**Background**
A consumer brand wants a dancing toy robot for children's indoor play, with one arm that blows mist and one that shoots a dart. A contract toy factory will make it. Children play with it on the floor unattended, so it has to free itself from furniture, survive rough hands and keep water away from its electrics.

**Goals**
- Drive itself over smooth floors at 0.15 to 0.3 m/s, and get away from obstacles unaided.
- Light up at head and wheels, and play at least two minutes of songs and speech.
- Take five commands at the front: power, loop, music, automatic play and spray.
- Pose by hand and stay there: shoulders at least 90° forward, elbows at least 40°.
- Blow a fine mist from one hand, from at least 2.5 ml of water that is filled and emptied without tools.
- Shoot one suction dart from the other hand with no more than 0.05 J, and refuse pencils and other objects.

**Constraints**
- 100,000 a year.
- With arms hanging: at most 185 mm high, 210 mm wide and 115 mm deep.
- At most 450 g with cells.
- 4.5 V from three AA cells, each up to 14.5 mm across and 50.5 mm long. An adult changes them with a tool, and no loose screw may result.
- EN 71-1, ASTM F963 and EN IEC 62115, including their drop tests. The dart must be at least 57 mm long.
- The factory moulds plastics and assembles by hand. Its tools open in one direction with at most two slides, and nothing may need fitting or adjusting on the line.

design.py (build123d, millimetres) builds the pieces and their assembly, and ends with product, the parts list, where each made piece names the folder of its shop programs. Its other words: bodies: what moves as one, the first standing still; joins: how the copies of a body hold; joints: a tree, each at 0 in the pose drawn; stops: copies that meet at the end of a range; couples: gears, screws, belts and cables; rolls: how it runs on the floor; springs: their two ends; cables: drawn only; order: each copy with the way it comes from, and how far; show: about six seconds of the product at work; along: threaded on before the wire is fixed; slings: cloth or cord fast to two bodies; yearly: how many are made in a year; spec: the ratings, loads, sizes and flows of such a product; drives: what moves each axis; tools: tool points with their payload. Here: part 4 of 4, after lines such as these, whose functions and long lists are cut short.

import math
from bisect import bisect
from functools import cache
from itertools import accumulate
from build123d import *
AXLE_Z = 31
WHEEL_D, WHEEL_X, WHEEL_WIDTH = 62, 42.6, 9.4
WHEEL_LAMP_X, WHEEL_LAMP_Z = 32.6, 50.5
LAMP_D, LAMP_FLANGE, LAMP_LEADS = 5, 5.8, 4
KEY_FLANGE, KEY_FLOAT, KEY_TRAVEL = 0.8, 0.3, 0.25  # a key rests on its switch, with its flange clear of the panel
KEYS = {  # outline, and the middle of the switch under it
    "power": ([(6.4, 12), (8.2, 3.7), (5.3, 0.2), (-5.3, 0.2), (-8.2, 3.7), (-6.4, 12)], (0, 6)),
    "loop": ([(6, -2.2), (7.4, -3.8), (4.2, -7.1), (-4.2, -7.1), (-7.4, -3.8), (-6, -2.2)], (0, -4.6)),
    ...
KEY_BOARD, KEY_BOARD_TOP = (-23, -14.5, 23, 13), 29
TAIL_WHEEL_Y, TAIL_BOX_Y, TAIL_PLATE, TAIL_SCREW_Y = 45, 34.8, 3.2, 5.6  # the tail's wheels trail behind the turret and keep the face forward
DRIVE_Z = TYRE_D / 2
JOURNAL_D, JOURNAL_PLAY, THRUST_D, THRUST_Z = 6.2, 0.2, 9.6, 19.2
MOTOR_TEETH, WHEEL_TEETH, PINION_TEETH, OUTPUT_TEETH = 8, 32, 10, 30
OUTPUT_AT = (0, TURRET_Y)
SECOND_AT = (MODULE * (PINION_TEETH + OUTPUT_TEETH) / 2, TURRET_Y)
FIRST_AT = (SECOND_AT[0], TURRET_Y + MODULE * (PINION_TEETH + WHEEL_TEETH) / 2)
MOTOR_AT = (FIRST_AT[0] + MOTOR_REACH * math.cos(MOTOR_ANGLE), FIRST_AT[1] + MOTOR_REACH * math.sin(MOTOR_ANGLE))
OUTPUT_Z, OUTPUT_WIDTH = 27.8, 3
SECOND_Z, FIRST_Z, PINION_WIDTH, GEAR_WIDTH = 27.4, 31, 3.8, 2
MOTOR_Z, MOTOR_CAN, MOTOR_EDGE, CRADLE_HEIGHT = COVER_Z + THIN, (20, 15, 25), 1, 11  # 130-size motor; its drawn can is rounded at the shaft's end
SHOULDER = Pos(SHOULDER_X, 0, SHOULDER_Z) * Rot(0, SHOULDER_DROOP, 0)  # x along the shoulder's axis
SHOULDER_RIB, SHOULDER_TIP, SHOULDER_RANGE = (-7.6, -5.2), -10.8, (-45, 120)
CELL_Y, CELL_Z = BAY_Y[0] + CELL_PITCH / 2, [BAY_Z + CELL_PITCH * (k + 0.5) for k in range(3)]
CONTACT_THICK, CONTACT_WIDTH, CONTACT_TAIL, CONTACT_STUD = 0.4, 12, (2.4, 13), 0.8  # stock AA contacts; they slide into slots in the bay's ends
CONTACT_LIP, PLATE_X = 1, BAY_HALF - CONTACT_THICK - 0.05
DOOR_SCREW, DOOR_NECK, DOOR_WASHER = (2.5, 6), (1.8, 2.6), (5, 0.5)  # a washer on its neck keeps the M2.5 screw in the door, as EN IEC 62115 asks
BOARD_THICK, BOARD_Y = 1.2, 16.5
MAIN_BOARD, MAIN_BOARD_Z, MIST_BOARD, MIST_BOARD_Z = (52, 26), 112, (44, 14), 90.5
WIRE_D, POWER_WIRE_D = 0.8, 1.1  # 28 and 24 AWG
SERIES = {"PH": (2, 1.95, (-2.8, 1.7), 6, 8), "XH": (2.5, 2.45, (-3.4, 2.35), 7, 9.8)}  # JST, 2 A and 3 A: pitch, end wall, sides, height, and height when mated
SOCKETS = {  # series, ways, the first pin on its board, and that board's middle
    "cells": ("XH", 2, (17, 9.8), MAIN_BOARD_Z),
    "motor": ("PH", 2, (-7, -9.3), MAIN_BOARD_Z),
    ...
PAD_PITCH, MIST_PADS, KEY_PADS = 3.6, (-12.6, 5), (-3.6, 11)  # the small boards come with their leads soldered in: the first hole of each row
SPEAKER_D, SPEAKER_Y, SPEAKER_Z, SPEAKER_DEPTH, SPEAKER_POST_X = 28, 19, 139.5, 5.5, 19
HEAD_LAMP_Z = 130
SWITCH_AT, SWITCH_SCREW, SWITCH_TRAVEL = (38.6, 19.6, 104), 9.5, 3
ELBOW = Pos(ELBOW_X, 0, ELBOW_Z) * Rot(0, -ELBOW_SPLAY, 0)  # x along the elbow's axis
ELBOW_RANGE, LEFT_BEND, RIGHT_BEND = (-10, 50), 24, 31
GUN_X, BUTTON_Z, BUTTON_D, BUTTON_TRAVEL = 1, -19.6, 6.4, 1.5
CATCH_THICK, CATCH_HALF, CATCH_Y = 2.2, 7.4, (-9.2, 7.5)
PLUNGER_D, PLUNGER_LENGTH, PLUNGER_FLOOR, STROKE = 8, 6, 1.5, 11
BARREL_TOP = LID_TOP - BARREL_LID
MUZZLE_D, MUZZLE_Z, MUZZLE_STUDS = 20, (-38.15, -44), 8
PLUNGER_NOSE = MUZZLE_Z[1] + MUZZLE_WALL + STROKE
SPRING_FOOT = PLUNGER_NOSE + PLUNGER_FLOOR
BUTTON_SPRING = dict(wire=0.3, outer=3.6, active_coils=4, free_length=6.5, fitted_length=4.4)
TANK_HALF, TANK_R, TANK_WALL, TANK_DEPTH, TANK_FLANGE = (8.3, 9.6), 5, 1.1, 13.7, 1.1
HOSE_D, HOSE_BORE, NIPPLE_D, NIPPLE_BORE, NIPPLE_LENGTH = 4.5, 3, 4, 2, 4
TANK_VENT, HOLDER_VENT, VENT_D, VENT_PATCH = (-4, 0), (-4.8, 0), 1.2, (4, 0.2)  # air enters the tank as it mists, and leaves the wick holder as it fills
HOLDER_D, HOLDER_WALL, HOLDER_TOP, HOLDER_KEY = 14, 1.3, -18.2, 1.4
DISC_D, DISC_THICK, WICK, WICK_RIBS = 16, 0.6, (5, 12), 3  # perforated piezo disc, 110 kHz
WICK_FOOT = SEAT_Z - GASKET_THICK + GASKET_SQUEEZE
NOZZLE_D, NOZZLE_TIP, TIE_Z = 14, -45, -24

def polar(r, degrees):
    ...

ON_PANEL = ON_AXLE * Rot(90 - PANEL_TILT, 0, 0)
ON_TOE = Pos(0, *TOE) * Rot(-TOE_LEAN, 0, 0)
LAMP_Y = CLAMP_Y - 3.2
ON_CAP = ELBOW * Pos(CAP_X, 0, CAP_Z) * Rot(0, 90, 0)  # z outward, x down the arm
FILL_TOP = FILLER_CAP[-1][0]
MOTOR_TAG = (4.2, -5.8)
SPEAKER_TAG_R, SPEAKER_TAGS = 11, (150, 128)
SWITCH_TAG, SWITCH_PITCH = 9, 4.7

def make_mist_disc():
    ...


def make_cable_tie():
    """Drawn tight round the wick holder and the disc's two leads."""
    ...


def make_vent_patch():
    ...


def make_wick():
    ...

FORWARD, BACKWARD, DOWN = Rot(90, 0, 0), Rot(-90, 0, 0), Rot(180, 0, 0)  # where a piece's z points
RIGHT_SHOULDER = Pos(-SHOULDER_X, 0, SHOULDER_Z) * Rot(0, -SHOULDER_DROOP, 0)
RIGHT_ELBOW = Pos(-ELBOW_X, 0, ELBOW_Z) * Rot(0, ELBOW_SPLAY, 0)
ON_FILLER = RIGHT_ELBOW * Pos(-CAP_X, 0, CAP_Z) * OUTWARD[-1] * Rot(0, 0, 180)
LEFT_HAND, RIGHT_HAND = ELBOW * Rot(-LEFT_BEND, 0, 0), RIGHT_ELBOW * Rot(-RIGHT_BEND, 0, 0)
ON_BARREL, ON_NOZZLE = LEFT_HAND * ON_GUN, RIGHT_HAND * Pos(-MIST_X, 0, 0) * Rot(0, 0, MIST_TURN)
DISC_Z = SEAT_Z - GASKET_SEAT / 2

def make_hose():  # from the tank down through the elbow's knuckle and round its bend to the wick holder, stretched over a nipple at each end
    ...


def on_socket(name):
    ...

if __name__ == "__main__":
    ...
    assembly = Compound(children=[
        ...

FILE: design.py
        ON_NOZZLE * Pos(0, 0, DISC_Z) * make_mist_disc(),  # Mist disc-1
        ON_NOZZLE * Pos(0, 0, WICK_FOOT) * make_wick(),  # Wick-1
        ON_NOZZLE * Pos(0, 0, TIE_Z) * make_cable_tie(),  # Cable tie-1
        *[at * make_vent_patch() for at in (ON_FILLER * Pos(*TANK_VENT, -TANK_DEPTH) * DOWN, ON_NOZZLE * Pos(*HOLDER_VENT, HOLDER_TOP))],  # Vent patch
        Pos() * make_hose(),  # Hose-1
    ])


# ---------------------------------------------------------------- product

CREAM, BLUE, DARK, BLACK, PALE = "#e2eddf plastic", "#8c9cc0 plastic", "#55545f plastic", "#1d2027 plastic", "#a9c0e4 plastic"
RED, YELLOW = "red plastic", "yellow plastic"
SLATE, TEAL, WHITE, POM = "#3b5257 plastic", "#1c3440 plastic", "white plastic", "acetal (POM)"


def made(material, finish, *names, **more):
    return {name: {"folder": name.lower().replace(" ", "_"), "material": material, "finish": finish, **more} for name in names}


def bought(what, *names, **more):
    return {name: {"bought": what, **more} for name in names}


def spot(frame, x=0, y=0, z=0):
    return [round(v, 3) for v in (frame * Pos(x, y, z)).position]


def way(frame, x=0, y=0, z=0):
    return [round(b - a, 5) for a, b in zip(frame.position, (frame * Pos(x, y, z)).position)]


def copies(name, *numbers):
    return [f"{name}-{k}" for k in numbers]


def put(names, direction=None, travel=30, **more):
    return {"put": [names] if isinstance(names, str) else names, **({"from": list(direction), "travel": travel} if direction else {}), **more}


def hinge(name, on, moves, at, axis, **more):
    return {"name": name, "type": "hinge", "on": on, "moves": moves, "at": list(at), "axis": list(axis), **more}


def slide(name, on, moves, at, axis, travel, **more):
    return {"name": name, "type": "slide", "on": on, "moves": moves, "at": list(at), "axis": list(axis), "range": [0, travel], **more}


UP, UNDER, AHEAD, BEHIND, LEFT, RIGHT = (0, 0, 1), (0, 0, -1), (0, -1, 0), (0, 1, 0), (1, 0, 0), (-1, 0, 0)
CONTACT_NAMES = ["Minus contact-1", "Plus contact-1", *copies("Bridge contact", 1, 2)]
TAG_X, TAG_Y = PLATE_X + CONTACT_THICK / 2, CELL_Y - CONTACT_TAIL[1]
SWITCH_X, SWITCH_Y, SWITCH_Z = SWITCH_AT
KEY_NAMES = [f"{name.capitalize()} key-1" for name in KEYS]
OFF_PANEL, INTO_PANEL = way(ON_PANEL, z=1), way(ON_PANEL, z=-1)
RATIO = WHEEL_TEETH / MOTOR_TEETH * WHEEL_TEETH / PINION_TEETH * OUTPUT_TEETH / PINION_TEETH
MOTOR_RPM, MOTOR_RATED, MOTOR_STALL, GEAR_EFFICIENCY = 8000, 0.0008, 0.0035, 0.65  # torques in N m


def connector(name, kind):
    """The copy of a socket or plug."""
    series, ways = SOCKETS[name][:2]
    alike = [other for other, row in SOCKETS.items() if row[:2] == (series, ways)]
    return f"{series}{ways} {kind}-{alike.index(name) + 1}"


def plug_in(*names):
    return put([connector(name, "plug") for name in names], AHEAD, 10)


def cable(finish, *points, d=WIRE_D):
    """A lead on a smooth curve through points, each (x, y, z) on the frame or (body, (x, y, z))."""
    bodies, spots = zip(*[(p[0], Vector(*p[1])) if isinstance(p[0], str) else ("frame", Vector(*p)) for p in points])
    line = Edge.make_spline(list(spots))
    return {"d": d, "finish": finish, "through": [[body, *([round(v, 3) for v in p] for p in (at, line.tangent_at(at)))] for body, at in zip(bodies, spots)]}


def out_of(name, k, *steps):
    """Where the k-th lead leaves a plug, and points so far in front of it and above it."""
    pitch, *_, mated = SERIES[SOCKETS[name][0]]
    return [spot(on_socket(name), k * pitch, up, mated + out) for out, up in ((0, 0), *steps)]


def down_the_waist(name, k, x):
    return [*out_of(name, k, (5, -1.8), (8.5, -9)), (x, -2, 80)]


def through_the_arm(k):
    """A lead of the mist disc: through the right shoulder's stub, round the front of the tank, through the elbow's knuckle, and down beside the wick holder."""
    s, tied = 0.9 * (k - 0.5), HOLDER_D / 2 + 0.5
    torso = [*out_of("disc", k, (6, 2)), (-25, s - 3, 100), spot(RIGHT_SHOULDER, 15, s), spot(RIGHT_SHOULDER, 8, s)]
    upper = [spot(RIGHT_ELBOW, *p) for p in ((8.2, s - 1.6, 24), (6.4 + s / 2, s / 2 - 7, 19.4), (4.4 + s, -10.2, 14), (1.9 + s, -7.6, 9.4))]
    lower = [spot(RIGHT_HAND, *p) for p in ((1.9 + s, -3.8, 2), (1.7 + s, -3.2, -7), (2 + s, -4.8, -13))]
    lower += [spot(ON_NOZZLE, r, s, z) for r, z in ((tied + 0.2, -18.6), (tied, TIE_Z), (9.8, -30), (11.7, -34), (10.2, -36.4), (DISC_D / 2, DISC_Z))]
    return torso + [("right upper arm", p) for p in upper] + [("right forearm", p) for p in lower]


def wheel_steps(left, right):
    return [put(f"{name}-{k}", side, 10) for name in ("Drive wheel", "Tyre") for k, side in ((left, LEFT), (right, RIGHT))]


def arm_steps(side, hand, first, *trapped):
    """An upper arm closes round its forearm's trunnions."""
    return [put(f"{side} upper arm front-1"), put(f"@{side.lower()} forearm", path=[[0, 1, 0], way(hand, y=30)]), *trapped, put(f"{side} upper arm back-1", BEHIND),
            put(copies("Upper arm screw", 2 * first - 1, 2 * first), BEHIND), put(f"Shoulder ring-{first}", in_place="opened")]  # the ring is stretched over the flange


product = {
    "name": "Dancing spray robot",
    "yearly": 100000,
    "pieces": {
        **made("ABS", CREAM, "Belly front", "Belly back", "Chest", "Back", "Helmet", "Battery door", "Front support", "Nozzle"),
        **made("ABS", BLUE, "Chassis", "Turret cover", "Left upper arm front", "Left upper arm back", "Right upper arm front", "Right upper arm back",
               "Left forearm front", "Left forearm back", "Right forearm front", "Right forearm back"),
        **made("ABS", DARK, "Wheel", "Tread"),
        **made("ABS", "#30343f plastic", "Panel", "Collar insert"),
        **made("ABS", PALE, "Power key", "Loop key", "Music key", "Auto key", "Spray key"),
        **made("ABS", SLATE, "Chest lens", "Fin inset", "Forearm lens", "Forearm strip"),
        **made("ABS", "#44607a plastic", "Emblem"),
        **made("ABS", TEAL, "Shoulder cap", "Filler cap", "Barrel", "Barrel lid"),
        **made("ABS", WHITE, "Speaker clamp", "Tank", "Wick holder"),
        **made("PC", "clear", "Dome"),
        **made("PC", BLACK, "Face shield"),
        **made("PC", "#2a72e0 plastic", "Visor"),  # tinted and translucent
        **made(POM, WHITE, "Gear case", "Gear cover", "Motor pinion", "Output gear", "Mitre gear", "Plunger", "Tail cap"),
        **made("PA6", WHITE, "Cluster gear", "Turret"),
        **made(POM, BLACK, "Fire button"),
        **made("PP", WHITE, "Drive wheel"),
        **made("PP", "#f0b410 plastic", "Dart stem"),
        **made("TPE", "#ee5535 plastic", "Dart cup"),
        **made("TPE", "black rubber", "Tyre"),
        **made("silicone", "#343b58 plastic", "Fill plug"),
        **made("silicone", WHITE, "Gasket"),
        **made("cold-heading steel C10C", "nickel", "Stub axle", "Output shaft", "Drive axle"),
        **made("spring steel", "nickel", "Dart spring", "Button spring"),
        **made("stainless steel 304", "stainless steel", "Wick spring"),
        **made("FR4", "green", "Main board", "Mist board", "Key board"),
        **bought("TAPPING 2.3x8", "Tail screw", "Belly screw", "Cover screw", "Gearbox screw", "Turret screw", "Back screw", "Clamp screw"),
        **bought("TAPPING 2.3x6", "Panel screw", "Dome screw", "Board screw"),
        **bought("TAPPING 2.3x10", "Toe screw"),
        **bought("TAPPING 2x6", "Switch screw"),
        **bought("TAPPING 2x8", "Upper arm screw", "Forearm screw"),
        **bought("captive pan head screw M2.5 x 6, necked", "Door screw", finish="zinc steel", material="cold-heading steel C10C", grams=0.45,
                 threads=[{"male": True, "d": DOOR_SCREW[0], "pitch": 0.45, "from": [0, 0, -DOOR_NECK[1]], "to": [0, 0, -DOOR_SCREW[1]]}]),
        **bought("retaining washer for M2.5 captive screws", "Door washer", finish=WHITE, material="PA6", grams=0.01, flexible=True),
        **bought("INSERT M2.5x4", "Door insert"),
        **bought("AA battery contact, coil spring, with solder tail", "Minus contact", finish="nickel", material="spring steel", grams=0.7, flexible=True),
        **bought("AA battery contact, stud, with solder tail", "Plus contact", finish="nickel", material="spring steel", grams=0.5),
        **bought("AA battery contact, coil spring and stud", "Bridge contact", finish="nickel", material="spring steel", grams=1.2, flexible=True),
        **{f"{series}{ways} {kind}": {"bought": f"JST {series} {what}, {ways} ways", "finish": WHITE, "material": "PA6", "grams": round(0.05 * ways * SERIES[series][0], 2)}
           for series, ways, _, _ in SOCKETS.values() for kind, what in (("socket", "upright header"), ("plug", "crimp housing with contacts"))},
        **bought("ISO2338 2x16", "Gear pin"),
        **bought("ORING 12x1.5", "Shoulder ring"),
        **bought("ORING 7x1", "Elbow ring"),
        **bought("CELL AA", "Cell"),
        **bought("cable tie 2.5 x 100", "Cable tie", finish=WHITE, material="PA6", grams=0.15, flexible=True),
        **bought("LED 5", "Wheel lamp", "Visor lamp"),  # the wheel lamps cycle through their colours by themselves
        **bought("130-size brushed DC motor 4.5 V 1.5 W, knurled shaft", "Motor", finish="zinc steel", grams=16.4),
        **bought("130-size brushed DC motor 4.5 V 1.5 W, knurled shaft", "Motor shaft", finish="steel", grams=0.8),
        **bought("ceramic disc capacitor 100 nF 50 V", "Motor capacitor", finish="#c98a3c plastic", grams=0.2),
        **bought("speaker 28 mm 8 ohm 0.5 W", "Speaker", finish="zinc steel", grams=5.5),
        **bought("panel slide switch SPDT 3 A, holes 19 apart", "Switch", finish="zinc steel", grams=1),
        **bought("panel slide switch SPDT 3 A, holes 19 apart", "Switch knob", finish=BLACK, grams=0.2),
        **bought("tact switch PTS810 50 mA", "Tact switch", finish="stainless steel", grams=0.05),
        **bought("tact switch PTS810 50 mA", "Tact button", finish=BLACK, grams=0.01),
        **bought("perforated piezo mist disc 16 mm 110 kHz 1.5 W", "Mist disc", finish="stainless steel", material="stainless steel 316", grams=0.7),
        **bought("silicone hose 3 x 4.5", "Hose", finish="clear", material="silicone", grams=0.3, flexible=True, tube=HOSE_D),
        **bought("self-adhesive foam pad 12 x 6.4 x 1.5", "Speaker pad", finish="black rubber", material="foam", grams=0.02),
        **bought("self-adhesive water-tight vent membrane 4 mm", "Vent patch", finish=WHITE, grams=0.01),
        **bought("cotton wick 5 x 12", "Wick", finish="white felt", material="felt", grams=0.1),
    },
    "bodies": {
        "frame": [],
        "left wheel": ["Wheel-1", "Dome-1", "Dome screw-1", "Stub axle-1"],
        "right wheel": ["Wheel-2", "Dome-2", "Dome screw-2", "Stub axle-2"],
        "rotor": ["Motor shaft-1", "Motor pinion-1"],
        "first gear": ["Cluster gear-1"],
        "second gear": ["Cluster gear-2"],
        "output": ["Output gear-1", "Output shaft-1", "Mitre gear-1"],
        "turret": ["Turret-1", "Turret cover-1", *copies("Turret screw", 1, 2)],
        "drive axle": ["Drive axle-1", "Mitre gear-2", *copies("Drive wheel", 1, 2), *copies("Tyre", 1, 2)],
        "tail axle": ["Drive axle-2", *copies("Drive wheel", 3, 4), *copies("Tyre", 3, 4)],
        **{f"{name} key": [copy, f"Tact button-{k}"] for k, (name, copy) in enumerate(zip(KEYS, KEY_NAMES), 1)},
        "switch knob": ["Switch knob-1"],
        "left upper arm": ["Left upper arm front-1", "Left upper arm back-1", *copies("Upper arm screw", 1, 2), "Shoulder ring-1", "Shoulder cap-1"],
        "right upper arm": ["Right upper arm front-1", "Right upper arm back-1", *copies("Upper arm screw", 3, 4), "Shoulder ring-2", "Filler cap-1", "Tank-1", "Vent patch-1", "Hose-1"],
        "plug": ["Fill plug-1"],
        "left forearm": ["Left forearm front-1", "Left forearm back-1", *copies("Forearm screw", 1, 2), *copies("Elbow ring", 1, 2), "Barrel-1", "Barrel lid-1", "Dart spring-1", "Button spring-1"],
        "right forearm": ["Right forearm front-1", "Right forearm back-1", *copies("Forearm screw", 3, 4), *copies("Elbow ring", 3, 4), "Forearm lens-1", "Forearm strip-1",
                          "Wick holder-1", "Wick spring-1", "Nozzle-1", *copies("Gasket", 1, 2), "Mist disc-1", "Wick-1", "Cable tie-1", "Vent patch-2"],
        "fire button": ["Fire button-1"],
        "plunger": ["Plunger-1"],
        "dart": ["Dart stem-1", "Dart cup-1"],
    },
    "joins": [
        *[[tread, "Chassis-1", "glue"] for tread in copies("Tread", 1, 2)],
        *[[trim, "Chest-1", "glue"] for trim in ["Collar insert-1", "Emblem-1", *copies("Chest lens", 1, 2), *copies("Fin inset", 1, 2)]],
        *[[trim, "Right forearm front-1", "glue"] for trim in ("Forearm lens-1", "Forearm strip-1")],
        ["Visor-1", "Face shield-1", "glue"], ["Face shield-1", "Helmet-1", "glue"], ["Shoulder cap-1", "Left upper arm front-1", "glue"],
        *[[f"Stub axle-{k}", f"Wheel-{k}", "press"] for k in (1, 2)],
        *[[lamp, "Belly front-1", "glue"] for lamp in copies("Wheel lamp", 1, 2)], *[[name, "Speaker clamp-1", "glue"] for name in ("Visor lamp-1", "Speaker pad-1")],
        ["Motor-1", "Gear cover-1", "press"],  # keyed by its flats, and trapped under a rib of the belly
        ["Motor capacitor-1", "Motor-1", "solder"], ["Motor pinion-1", "Motor shaft-1", "press"],
        *[[gear, "Output shaft-1", "press"] for gear in ("Output gear-1", "Mitre gear-1")],
        *[[wheel, "Drive axle-1", "press"] for wheel in ("Mitre gear-2", *copies("Drive wheel", 1, 2))],
        *[[wheel, "Drive axle-2", "press"] for wheel in copies("Drive wheel", 3, 4)], *[[gear_pin, "Gear case-1", "press"] for gear_pin in copies("Gear pin", 1, 2)],
        *[[f"Tyre-{k}", f"Drive wheel-{k}", "press"] for k in (1, 2, 3, 4)],  # stretched on
        *[[switch, "Key board-1", "solder"] for switch in copies("Tact switch", 1, 2, 3, 4, 5)],
        *[[plate, "Back-1", "press"] for plate in CONTACT_NAMES],  # their barbs bite in the slots
        ["Door insert-1", "Back-1", "press"],  # set with heat
        *[[connector(name, "socket"), "Mist board-1" if name == "disc" else "Main board-1", "solder"] for name in SOCKETS],
        *[[connector(name, "plug"), connector(name, "socket"), "press"] for name in SOCKETS],
        ["Filler cap-1", "Tank-1", "weld"],  # by ultrasound
        ["Nozzle-1", "Wick holder-1", "snap"],
        ["Cable tie-1", "Wick holder-1", "tie"],  # drawn tight by its ratchet
        ["Hose-1", "Tank-1", "press"],  # stretched over a nipple here and on the wick holder
        ["Vent patch-1", "Tank-1", "glue"], ["Vent patch-2", "Wick holder-1", "glue"], ["Barrel lid-1", "Barrel-1", "glue"],
        ["Dart cup-1", "Dart stem-1", "overmould"],
    ],
    "joints": [
        *[hinge(f"{side} wheel", "frame", f"{side} wheel", (s * WHEEL_X, 0, AXLE_Z), LEFT) for side, s in (("left", 1), ("right", -1))],
        # The turret turns on the output shaft: while it stays behind, the wheels roll; when they are held up, it swings round with the shaft
        hinge("output", "frame", "output", (*OUTPUT_AT, OUTPUT_Z), UP),
        hinge("turret", "output", "turret", (*OUTPUT_AT, THRUST_Z), UP),
        hinge("travel", "turret", "drive axle", (*OUTPUT_AT, DRIVE_Z), LEFT),
        hinge("tail", "frame", "tail axle", (0, TAIL_WHEEL_Y, DRIVE_Z), LEFT),
        hinge("second gear", "frame", "second gear", (*SECOND_AT, SECOND_Z), UP),
        hinge("first gear", "frame", "first gear", (*FIRST_AT, FIRST_Z), UP),
        hinge("rotor", "frame", "rotor", (*MOTOR_AT, MOTOR_Z), UP),
        hinge("left shoulder", "frame", "left upper arm", spot(SHOULDER), way(SHOULDER, -1), range=list(SHOULDER_RANGE), holds_by=["Shoulder ring-1", "Chest-1"]),
        hinge("right shoulder", "frame", "right upper arm", spot(RIGHT_SHOULDER), way(RIGHT_SHOULDER, -1), range=list(SHOULDER_RANGE), holds_by=["Shoulder ring-2", "Chest-1"]),
        hinge("left elbow", "left upper arm", "left forearm", spot(ELBOW), way(ELBOW, -1), range=[a - LEFT_BEND for a in ELBOW_RANGE], holds_by=["Elbow ring-1", "Left upper arm front-1"]),
        hinge("right elbow", "right upper arm", "right forearm", spot(RIGHT_ELBOW), way(RIGHT_ELBOW, -1), range=[a - RIGHT_BEND for a in ELBOW_RANGE],
              holds_by=["Elbow ring-3", "Right upper arm front-1"]),
        slide("fire", "left forearm", "fire button", spot(ON_BARREL, z=BUTTON_Z), way(ON_BARREL, y=1), BUTTON_TRAVEL),
        slide("plunger", "left forearm", "plunger", spot(ON_BARREL, z=PLUNGER_NOSE), way(ON_BARREL, z=-1), STROKE, after={"fire": BUTTON_TRAVEL}, holds_by=["Fire button-1", "Dart stem-1"]),
        slide("dart", "plunger", "dart", spot(ON_BARREL, z=PLUNGER_NOSE), way(ON_BARREL, z=-1), 40, after={"fire": BUTTON_TRAVEL}, comes_out=True, holds_by=["Fire button-1", "Dart stem-1"]),
        slide("plug", "right upper arm", "plug", spot(ON_FILLER, z=FILL_TOP), way(ON_FILLER, z=1), 8, comes_out=True, holds_by=["Fill plug-1", "Filler cap-1"]),
        *[slide(f"{name} key", "frame", f"{name} key", spot(ON_PANEL, *at, KEY_BOARD_TOP), INTO_PANEL, KEY_TRAVEL, holds_by=[f"Tact button-{k}", f"Tact switch-{k}"])
          for k, (name, (_, at)) in enumerate(KEYS.items(), 1)],
        slide("switch", "frame", "switch knob", SWITCH_AT, UNDER, SWITCH_TRAVEL, holds_by=["Switch knob-1", "Switch-1"]),
    ],
    "stops": [
        *[{"joint": f"{side} shoulder", "at": at, "between": [f"{side.capitalize()} upper arm front-1", "Back-1"]} for side in ("left", "right") for at in SHOULDER_RANGE],
        *[{"joint": f"{side.lower()} elbow", "at": at - bend, "between": [f"{side} forearm front-1", f"{side} upper arm {shell}-1"]}
          for side, bend in (("Left", LEFT_BEND), ("Right", RIGHT_BEND)) for at, shell in zip(ELBOW_RANGE, ("front", "back"))],
        {"joint": "fire", "at": 0, "between": ["Fire button-1", "Left forearm front-1"]},
        {"joint": "fire", "at": BUTTON_TRAVEL, "between": ["Fire button-1", "Left forearm back-1"]},
        {"joint": "plunger", "at": STROKE, "between": ["Plunger-1", "Barrel-1"]},
    ],
    "couples": [
        {"follows": "travel", "drive": "turret", "ratio": 1, "between": ["Mitre gear-2", "Mitre gear-1"]},
        {"follows": "second gear", "drive": "output", "ratio": -OUTPUT_TEETH / PINION_TEETH, "between": ["Cluster gear-2", "Output gear-1"]},
        {"follows": "first gear", "drive": "second gear", "ratio": -WHEEL_TEETH / PINION_TEETH, "between": ["Cluster gear-1", "Cluster gear-2"]},
        {"follows": "rotor", "drive": "first gear", "ratio": -WHEEL_TEETH / MOTOR_TEETH, "between": ["Motor pinion-1", "Cluster gear-1"]},
    ],
    "drives": [{"joint": "output", "by": ["Motor-1", "Motor shaft-1"], "rated": round(MOTOR_RATED * RATIO * GEAR_EFFICIENCY, 3),
                "peak": round(MOTOR_STALL * RATIO * GEAR_EFFICIENCY, 3), "speed": round(6 * MOTOR_RPM / RATIO)}],
    "tools": [{"on": "Barrel-1", "at": spot(ON_BARREL, z=MUZZLE_Z[1]), "payload_kg": 0.001}, {"on": "Nozzle-1", "at": spot(ON_NOZZLE, z=NOZZLE_TIP), "payload_kg": 0.004}],
    "rolls": {"along": list(AHEAD), "wheels": [["travel", *copies("Tyre", 1, 2)], ["tail", *copies("Tyre", 3, 4)], ["left wheel", "Wheel-1"], ["right wheel", "Wheel-2"]], "driven_by": "travel"},
    "slings": [["Hose-1", "right upper arm", "right forearm"]],  # a soft hose that bends with the elbow and never comes taut
    "springs": [
        {"copy": "Dart spring-1", "from": ["plunger", spot(ON_BARREL, z=SPRING_FOOT)], "to": ["left forearm", spot(ON_BARREL, z=BARREL_TOP)]},
        {"copy": "Button spring-1", "from": ["fire button", spot(ON_BARREL, 0, CATCH_Y[1], BUTTON_Z)],
         "to": ["left forearm", spot(ON_BARREL, 0, CATCH_Y[1] + BUTTON_SPRING["fitted_length"], BUTTON_Z)]},
    ],
    # Electrics. One rail: three AA cells, 4.5 V, 0.9 A with everything running and 2.1 A while the motor starts; plus goes through the 3 A slide switch, which cuts it all,
    # an XH plug, a MOSFET against reversed cells and a 1.1 A resettable fuse. From the main board, each by a keyed PH plug:
    #   motor, 0.35 A running and 1.5 A stalled: a 5.7 A MOSFET with a flywheel diode; a shunt lets the controller stop a stall within half a second,
    #     and behind that a resettable fuse of its own holds 0.5 A and trips at 1 A; two leads down the waist
    #   five keys: a resistor ladder on one analogue input; three leads down the waist
    #   two wheel lamps, 14 mA each: a MOSFET, and a resistor for each; four leads down the waist
    #   head: the visor lamp likewise, and the 8 ohm speaker, which a voice chip with 170 s of songs and speech drives from its DAC through a transistor, biased to about 0.1 A; four leads
    #   mist board, 0.35 A: supply and a 110 kHz clock, three leads; its MOSFET and tapped coil give the disc about 90 V, by a PH plug and two leads through the right arm.
    #     The wetted mesh is on the cells' minus; the live ring lies between the gaskets, behind the nozzle's throat
    "cables": [
        cable(RED, (TAG_X, TAG_Y, CELL_Z[2]), (TAG_X + 0.6, 11, CELL_Z[2] - 0.4), (32.4, 4.6, 114), (SWITCH_X - 1.2, 5.8, SWITCH_Z + SWITCH_PITCH + 0.8),
              (SWITCH_X, SWITCH_Y - SWITCH_TAG, SWITCH_Z + SWITCH_PITCH), d=POWER_WIRE_D),
        cable(RED, *out_of("cells", 1, (6, -1.4)), (29, -3.4, 112), (SWITCH_X - 1.8, 3, SWITCH_Z + 0.8), (SWITCH_X, SWITCH_Y - SWITCH_TAG, SWITCH_Z), d=POWER_WIRE_D),
        cable(BLACK, *out_of("cells", 0, (6, -1.2)), (4, -10, 113), (-22, -7, 90), (0.4 - TAG_X, 9, CELL_Z[0]), (-TAG_X, TAG_Y, CELL_Z[0]), d=POWER_WIRE_D),
        *[cable(colour, *down_the_waist("motor", k, s * 3 - 1), (MOTOR_AT[0] + s * MOTOR_TAG[0], MOTOR_AT[1] + MOTOR_TAG[1], MOTOR_Z + MOTOR_CAN[2] + 3.5), d=POWER_WIRE_D)
          for k, (s, colour) in enumerate(((-1, RED), (1, BLACK)))],
        *[cable(colour, *down_the_waist("keys", k, 6.5 + 1.5 * k), (5 + 2 * k, -6, 68), spot(ON_PANEL, KEY_PADS[0] + k * PAD_PITCH, KEY_PADS[1] + 3.4, KEY_BOARD_TOP - 5.4),
                spot(ON_PANEL, KEY_PADS[0] + k * PAD_PITCH, KEY_PADS[1], KEY_BOARD_TOP - BOARD_THICK)) for k, colour in enumerate((RED, YELLOW, BLACK))],
        *[cable(colour, *out_of("lamps", k, (7, -1.8), (11.5, -10)), (-4 + 2 * k, -9, 81), (2 * k - 18, -2, 62), (LAMP_LEADS - WHEEL_LAMP_X, 0, WHEEL_LAMP_Z - lead))
          for k, (lead, colour) in enumerate(((1.25, YELLOW), (-1.25, BLACK)))],
        *[cable(colour, *down_the_waist("lamps", k + 2, 16 + 2 * k), (17 + 2 * k, 0, 60), (WHEEL_LAMP_X - LAMP_LEADS, 0, WHEEL_LAMP_Z + lead))
          for k, (lead, colour) in enumerate(((-1.25, BLACK), (1.25, YELLOW)))],
        *[cable(WHITE, *out_of("head", k, (3.6, 1.6), (3.6, 7.4)), (x, SPEAKER_Y - 3.2, SPEAKER_Z - z)) for k, (x, z) in enumerate(polar(SPEAKER_TAG_R, a) for a in SPEAKER_TAGS)],
        *[cable(colour, *out_of("head", k + 2, (4.4, 0.4)), (lead - 3.2, -0.4, 123.2 + k), (lead + 0.8, 3.2, 123.6), (lead, 11.8, 124), (lead, LAMP_Y + LAMP_LEADS, HEAD_LAMP_Z))
          for k, (lead, colour) in enumerate(((-1.25, BLACK), (1.25, YELLOW)))],
        *[cable(colour, *out_of("mist", k, (4.6, -0.6)), *[(MIST_PADS[0] + k * PAD_PITCH + side, BOARD_Y - BOARD_THICK - out, MIST_BOARD_Z + MIST_PADS[1] + up) for side, out, up in ((-3, 15, 2.6), (-0.4, 9, 0), (0, 0, 0))])
          for k, colour in enumerate((RED, YELLOW, BLACK))],
        *[cable(colour, *through_the_arm(k)) for k, colour in enumerate((RED, BLACK))],
    ],
    "order": [
        {"group": "axle", "steps": [put("Drive axle-1"), put("Mitre gear-2", LEFT, 15), *wheel_steps(1, 2)]},
        {"group": "tail axle", "steps": [put("Drive axle-2"), *wheel_steps(3, 4)]},
        {"group": "output", "steps": [put("Output shaft-1"), put("Output gear-1", UP, 15)]},
        {"group": "rotor", "steps": [put(["Motor-1", "Motor shaft-1"]), put("Motor pinion-1", UNDER, 10), put("Motor capacitor-1", UP, 10)]},
        {"group": "drive", "steps": [
            # The mitre gear is pressed on while an anvil backs the top of the shaft, and the turret is closed after it
            put("Gear case-1"), put(copies("Gear pin", 1, 2), UP, 20), put("Turret-1", UNDER, 15), put("@output", UP, 30), put("Mitre gear-1", UNDER, 10),
            put("@axle", UNDER, 20), put("Turret cover-1", UNDER, 20), put(copies("Turret screw", 1, 2), UNDER), put("Cluster gear-2", UP, 15), put("Cluster gear-1", UP, 15),
            put("Gear cover-1", UP, 15), put(copies("Cover screw", 1, 2), UP), put("@rotor", UP, 25)]},
        {"group": "chassis", "steps": [
            put("Chassis-1"), put(copies("Tread", 1, 2), UNDER, 15), put("Front support-1", way(ON_TOE, z=-1), 15), put("Toe screw-1", way(ON_TOE, z=1), 20),
            put("@tail axle", UNDER, 15), put("Tail cap-1", UNDER, 15), put(copies("Tail screw", 1, 2), UNDER), put("@drive", UP, 40), put(copies("Gearbox screw", 1, 2), UP)]},
        *[{"group": f"wheel {k}", "steps": [put(f"Wheel-{k}"), put(f"Stub axle-{k}", inward, 15), put(f"Dome-{k}", outward, 15), put(f"Dome screw-{k}", outward, 15)]}
          for k, outward, inward in ((1, LEFT, RIGHT), (2, RIGHT, LEFT))],
        {"group": "key board", "steps": [put("Key board-1"), *[put([f"Tact switch-{k}", f"Tact button-{k}"], OFF_PANEL, 10) for k in range(1, 6)]]},
        {"group": "panel", "steps": [put("Panel-1"), put(KEY_NAMES, INTO_PANEL, 15)]},
        {"group": "belly", "steps": [put("Belly front-1"), put("@panel", OFF_PANEL, 20), put("@key board", path=[way(ON_PANEL, z=-5), [0, 40, 0]]), put(copies("Panel screw", 1, 2), INTO_PANEL, 15)]},
        {"group": "base", "steps": [
            put("@chassis"), put(["@wheel 1", "@wheel 2"], UP, 40), put("@belly", AHEAD, 50), put(copies("Wheel lamp", 1, 2), BEHIND, 8), put("Belly back-1", BEHIND, 60),
            put(copies("Belly screw", 1, 2, 3, 4), BEHIND, 55)]},
        {"group": "tank", "steps": [put("Filler cap-1"), put("Tank-1", way(ON_FILLER, z=-1), 10), put("Vent patch-1", way(ON_FILLER, z=-1), 10)]},
        {"group": "mist unit", "steps": [
            put("Wick holder-1"), *[put(name, way(ON_NOZZLE, z=-1), 25) for name in ("Wick spring-1", "Wick-1", "Gasket-1", "Mist disc-1", "Gasket-2", "Nozzle-1")],
            put("Vent patch-2", way(ON_NOZZLE, z=1), 10), put("Cable tie-1", in_place="tied")]},
        {"group": "right forearm", "steps": [
            put("Right forearm front-1"), put(["Forearm lens-1", "Forearm strip-1"], way(RIGHT_HAND, y=-1), 10), put("@mist unit", way(RIGHT_HAND, y=1), 25), put("Right forearm back-1", way(RIGHT_HAND, y=1), 20),
            put(copies("Forearm screw", 3, 4), way(RIGHT_HAND, y=1), 20), put("Elbow ring-3", way(RIGHT_HAND, 1), 6), put("Elbow ring-4", way(RIGHT_HAND, -1), 6)]},
        {"group": "launcher", "steps": [put("Barrel-1"), *[put(name, way(ON_BARREL, z=1), 25) for name in ("Plunger-1", "Dart spring-1", "Barrel lid-1", "Fire button-1")], put("Button spring-1", way(ON_BARREL, y=1), 10)]},
        {"group": "left forearm", "steps": [
            put("Left forearm front-1"), put("@launcher", way(LEFT_HAND, y=1), 25), put("Left forearm back-1", way(LEFT_HAND, y=1), 20),
            put(copies("Forearm screw", 1, 2), way(LEFT_HAND, y=1), 20), put("Elbow ring-1", way(LEFT_HAND, 1), 6), put("Elbow ring-2", way(LEFT_HAND, -1), 6)]},
        {"group": "left arm", "steps": arm_steps("Left", LEFT_HAND, 1) + [put("Shoulder cap-1", way(ON_CAP, z=1), 10)]},
        # The hose goes on the wick holder before the forearm closes, and its free end on the tank here
        {"group": "right arm", "steps": arm_steps("Right", RIGHT_HAND, 2, put("@tank", BEHIND, 35), put("Hose-1", in_place="threaded"))},
        {"group": "face", "steps": [put("Face shield-1"), put("Visor-1", BEHIND, 40)]},
        {"group": "head", "steps": [put("Helmet-1"), put("@face", AHEAD, 40)]},
        {"group": "chest", "steps": [put("Chest-1"), put(["Collar insert-1", "Emblem-1", *copies("Chest lens", 1, 2), *copies("Fin inset", 1, 2)], AHEAD, 35), put("@head", UP, 45)]},
        {"group": "clamp", "steps": [put("Speaker clamp-1"), put("Speaker pad-1", BEHIND, 5)]},
        *[{"group": f"{name.lower()} board", "steps": [put(f"{name} board-1"), put([connector(row, "socket") for row in SOCKETS if (row == "disc") == (name == "Mist")], AHEAD, 10)]}
          for name in ("Main", "Mist")],
        {"group": "back", "steps": [
            put("Back-1"), put("Door insert-1", BEHIND, 8), put(CONTACT_NAMES, BEHIND, 25),
            put(["Switch-1", "Switch knob-1"], AHEAD), put(copies("Switch screw", 1, 2), AHEAD), put(["@main board", "@mist board"], AHEAD), put(copies("Board screw", 1, 2, 3, 4), AHEAD),
            put("Speaker-1", AHEAD), put("@clamp", AHEAD), put(copies("Clamp screw", 1, 2), AHEAD), put("Visor lamp-1", AHEAD), plug_in("cells", "head", "mist")]},
        put("@base"), put("@back", BEHIND, 50), put(["@left arm", "@right arm"], AHEAD, 60), plug_in("motor", "keys", "lamps", "disc"), put("@chest", AHEAD, 60),
        put(copies("Back screw", 1, 2, 3, 4, 5), BEHIND, 45), put(copies("Cell", 1, 2, 3), BEHIND, 25),
        {"group": "door", "steps": [put("Battery door-1"), put("Door washer-1", AHEAD, 5)]}, put("@door", path=[[0, 0, -1.7], [0, 15, 0]]), put("Door screw-1", BEHIND, 15),
        put("Fill plug-1", way(ON_FILLER, z=1), 10),
        {"group": "dart", "steps": [put("Dart stem-1"), put("Dart cup-1", way(ON_BARREL, z=-1), 10)]}, put("@dart", way(ON_BARREL, z=-1), 45, aside={"Fire button-1": way(ON_BARREL, y=1)}),
    ],
    "show": [
        {"light": True, "seconds": 0.3},
        {"move": {"output": -360, "turret": 360, "left shoulder": 70, "right shoulder": -35, "left elbow": 20}, "seconds": 1.3},
        {"move": {"output": -540, "left shoulder": -35, "right shoulder": 90, "right elbow": -35}, "seconds": 1.3},
        {"move": {"output": -720, "left shoulder": 80, "left elbow": -20, "right shoulder": 60, "right elbow": 10}, "seconds": 1.2},
        {"move": {"output": -1080, "turret": 720}, "seconds": 1},
        {"move": {"fire": BUTTON_TRAVEL}, "seconds": 0.3},
        {"move": {"plunger": STROKE, "dart": 40}, "seconds": 0.5},
    ],
    "spec": {"size": [176, 102, 174], "grams": 395, "volts": 4.5,
             "flows": [{"of": "water", "bar": 0, "in": spot(ON_FILLER, z=-1), "out": spot(ON_NOZZLE, z=WICK_FOOT + WICK[1] + 2), "open": {"plug": 8}, "bore": 1.8}]},
}
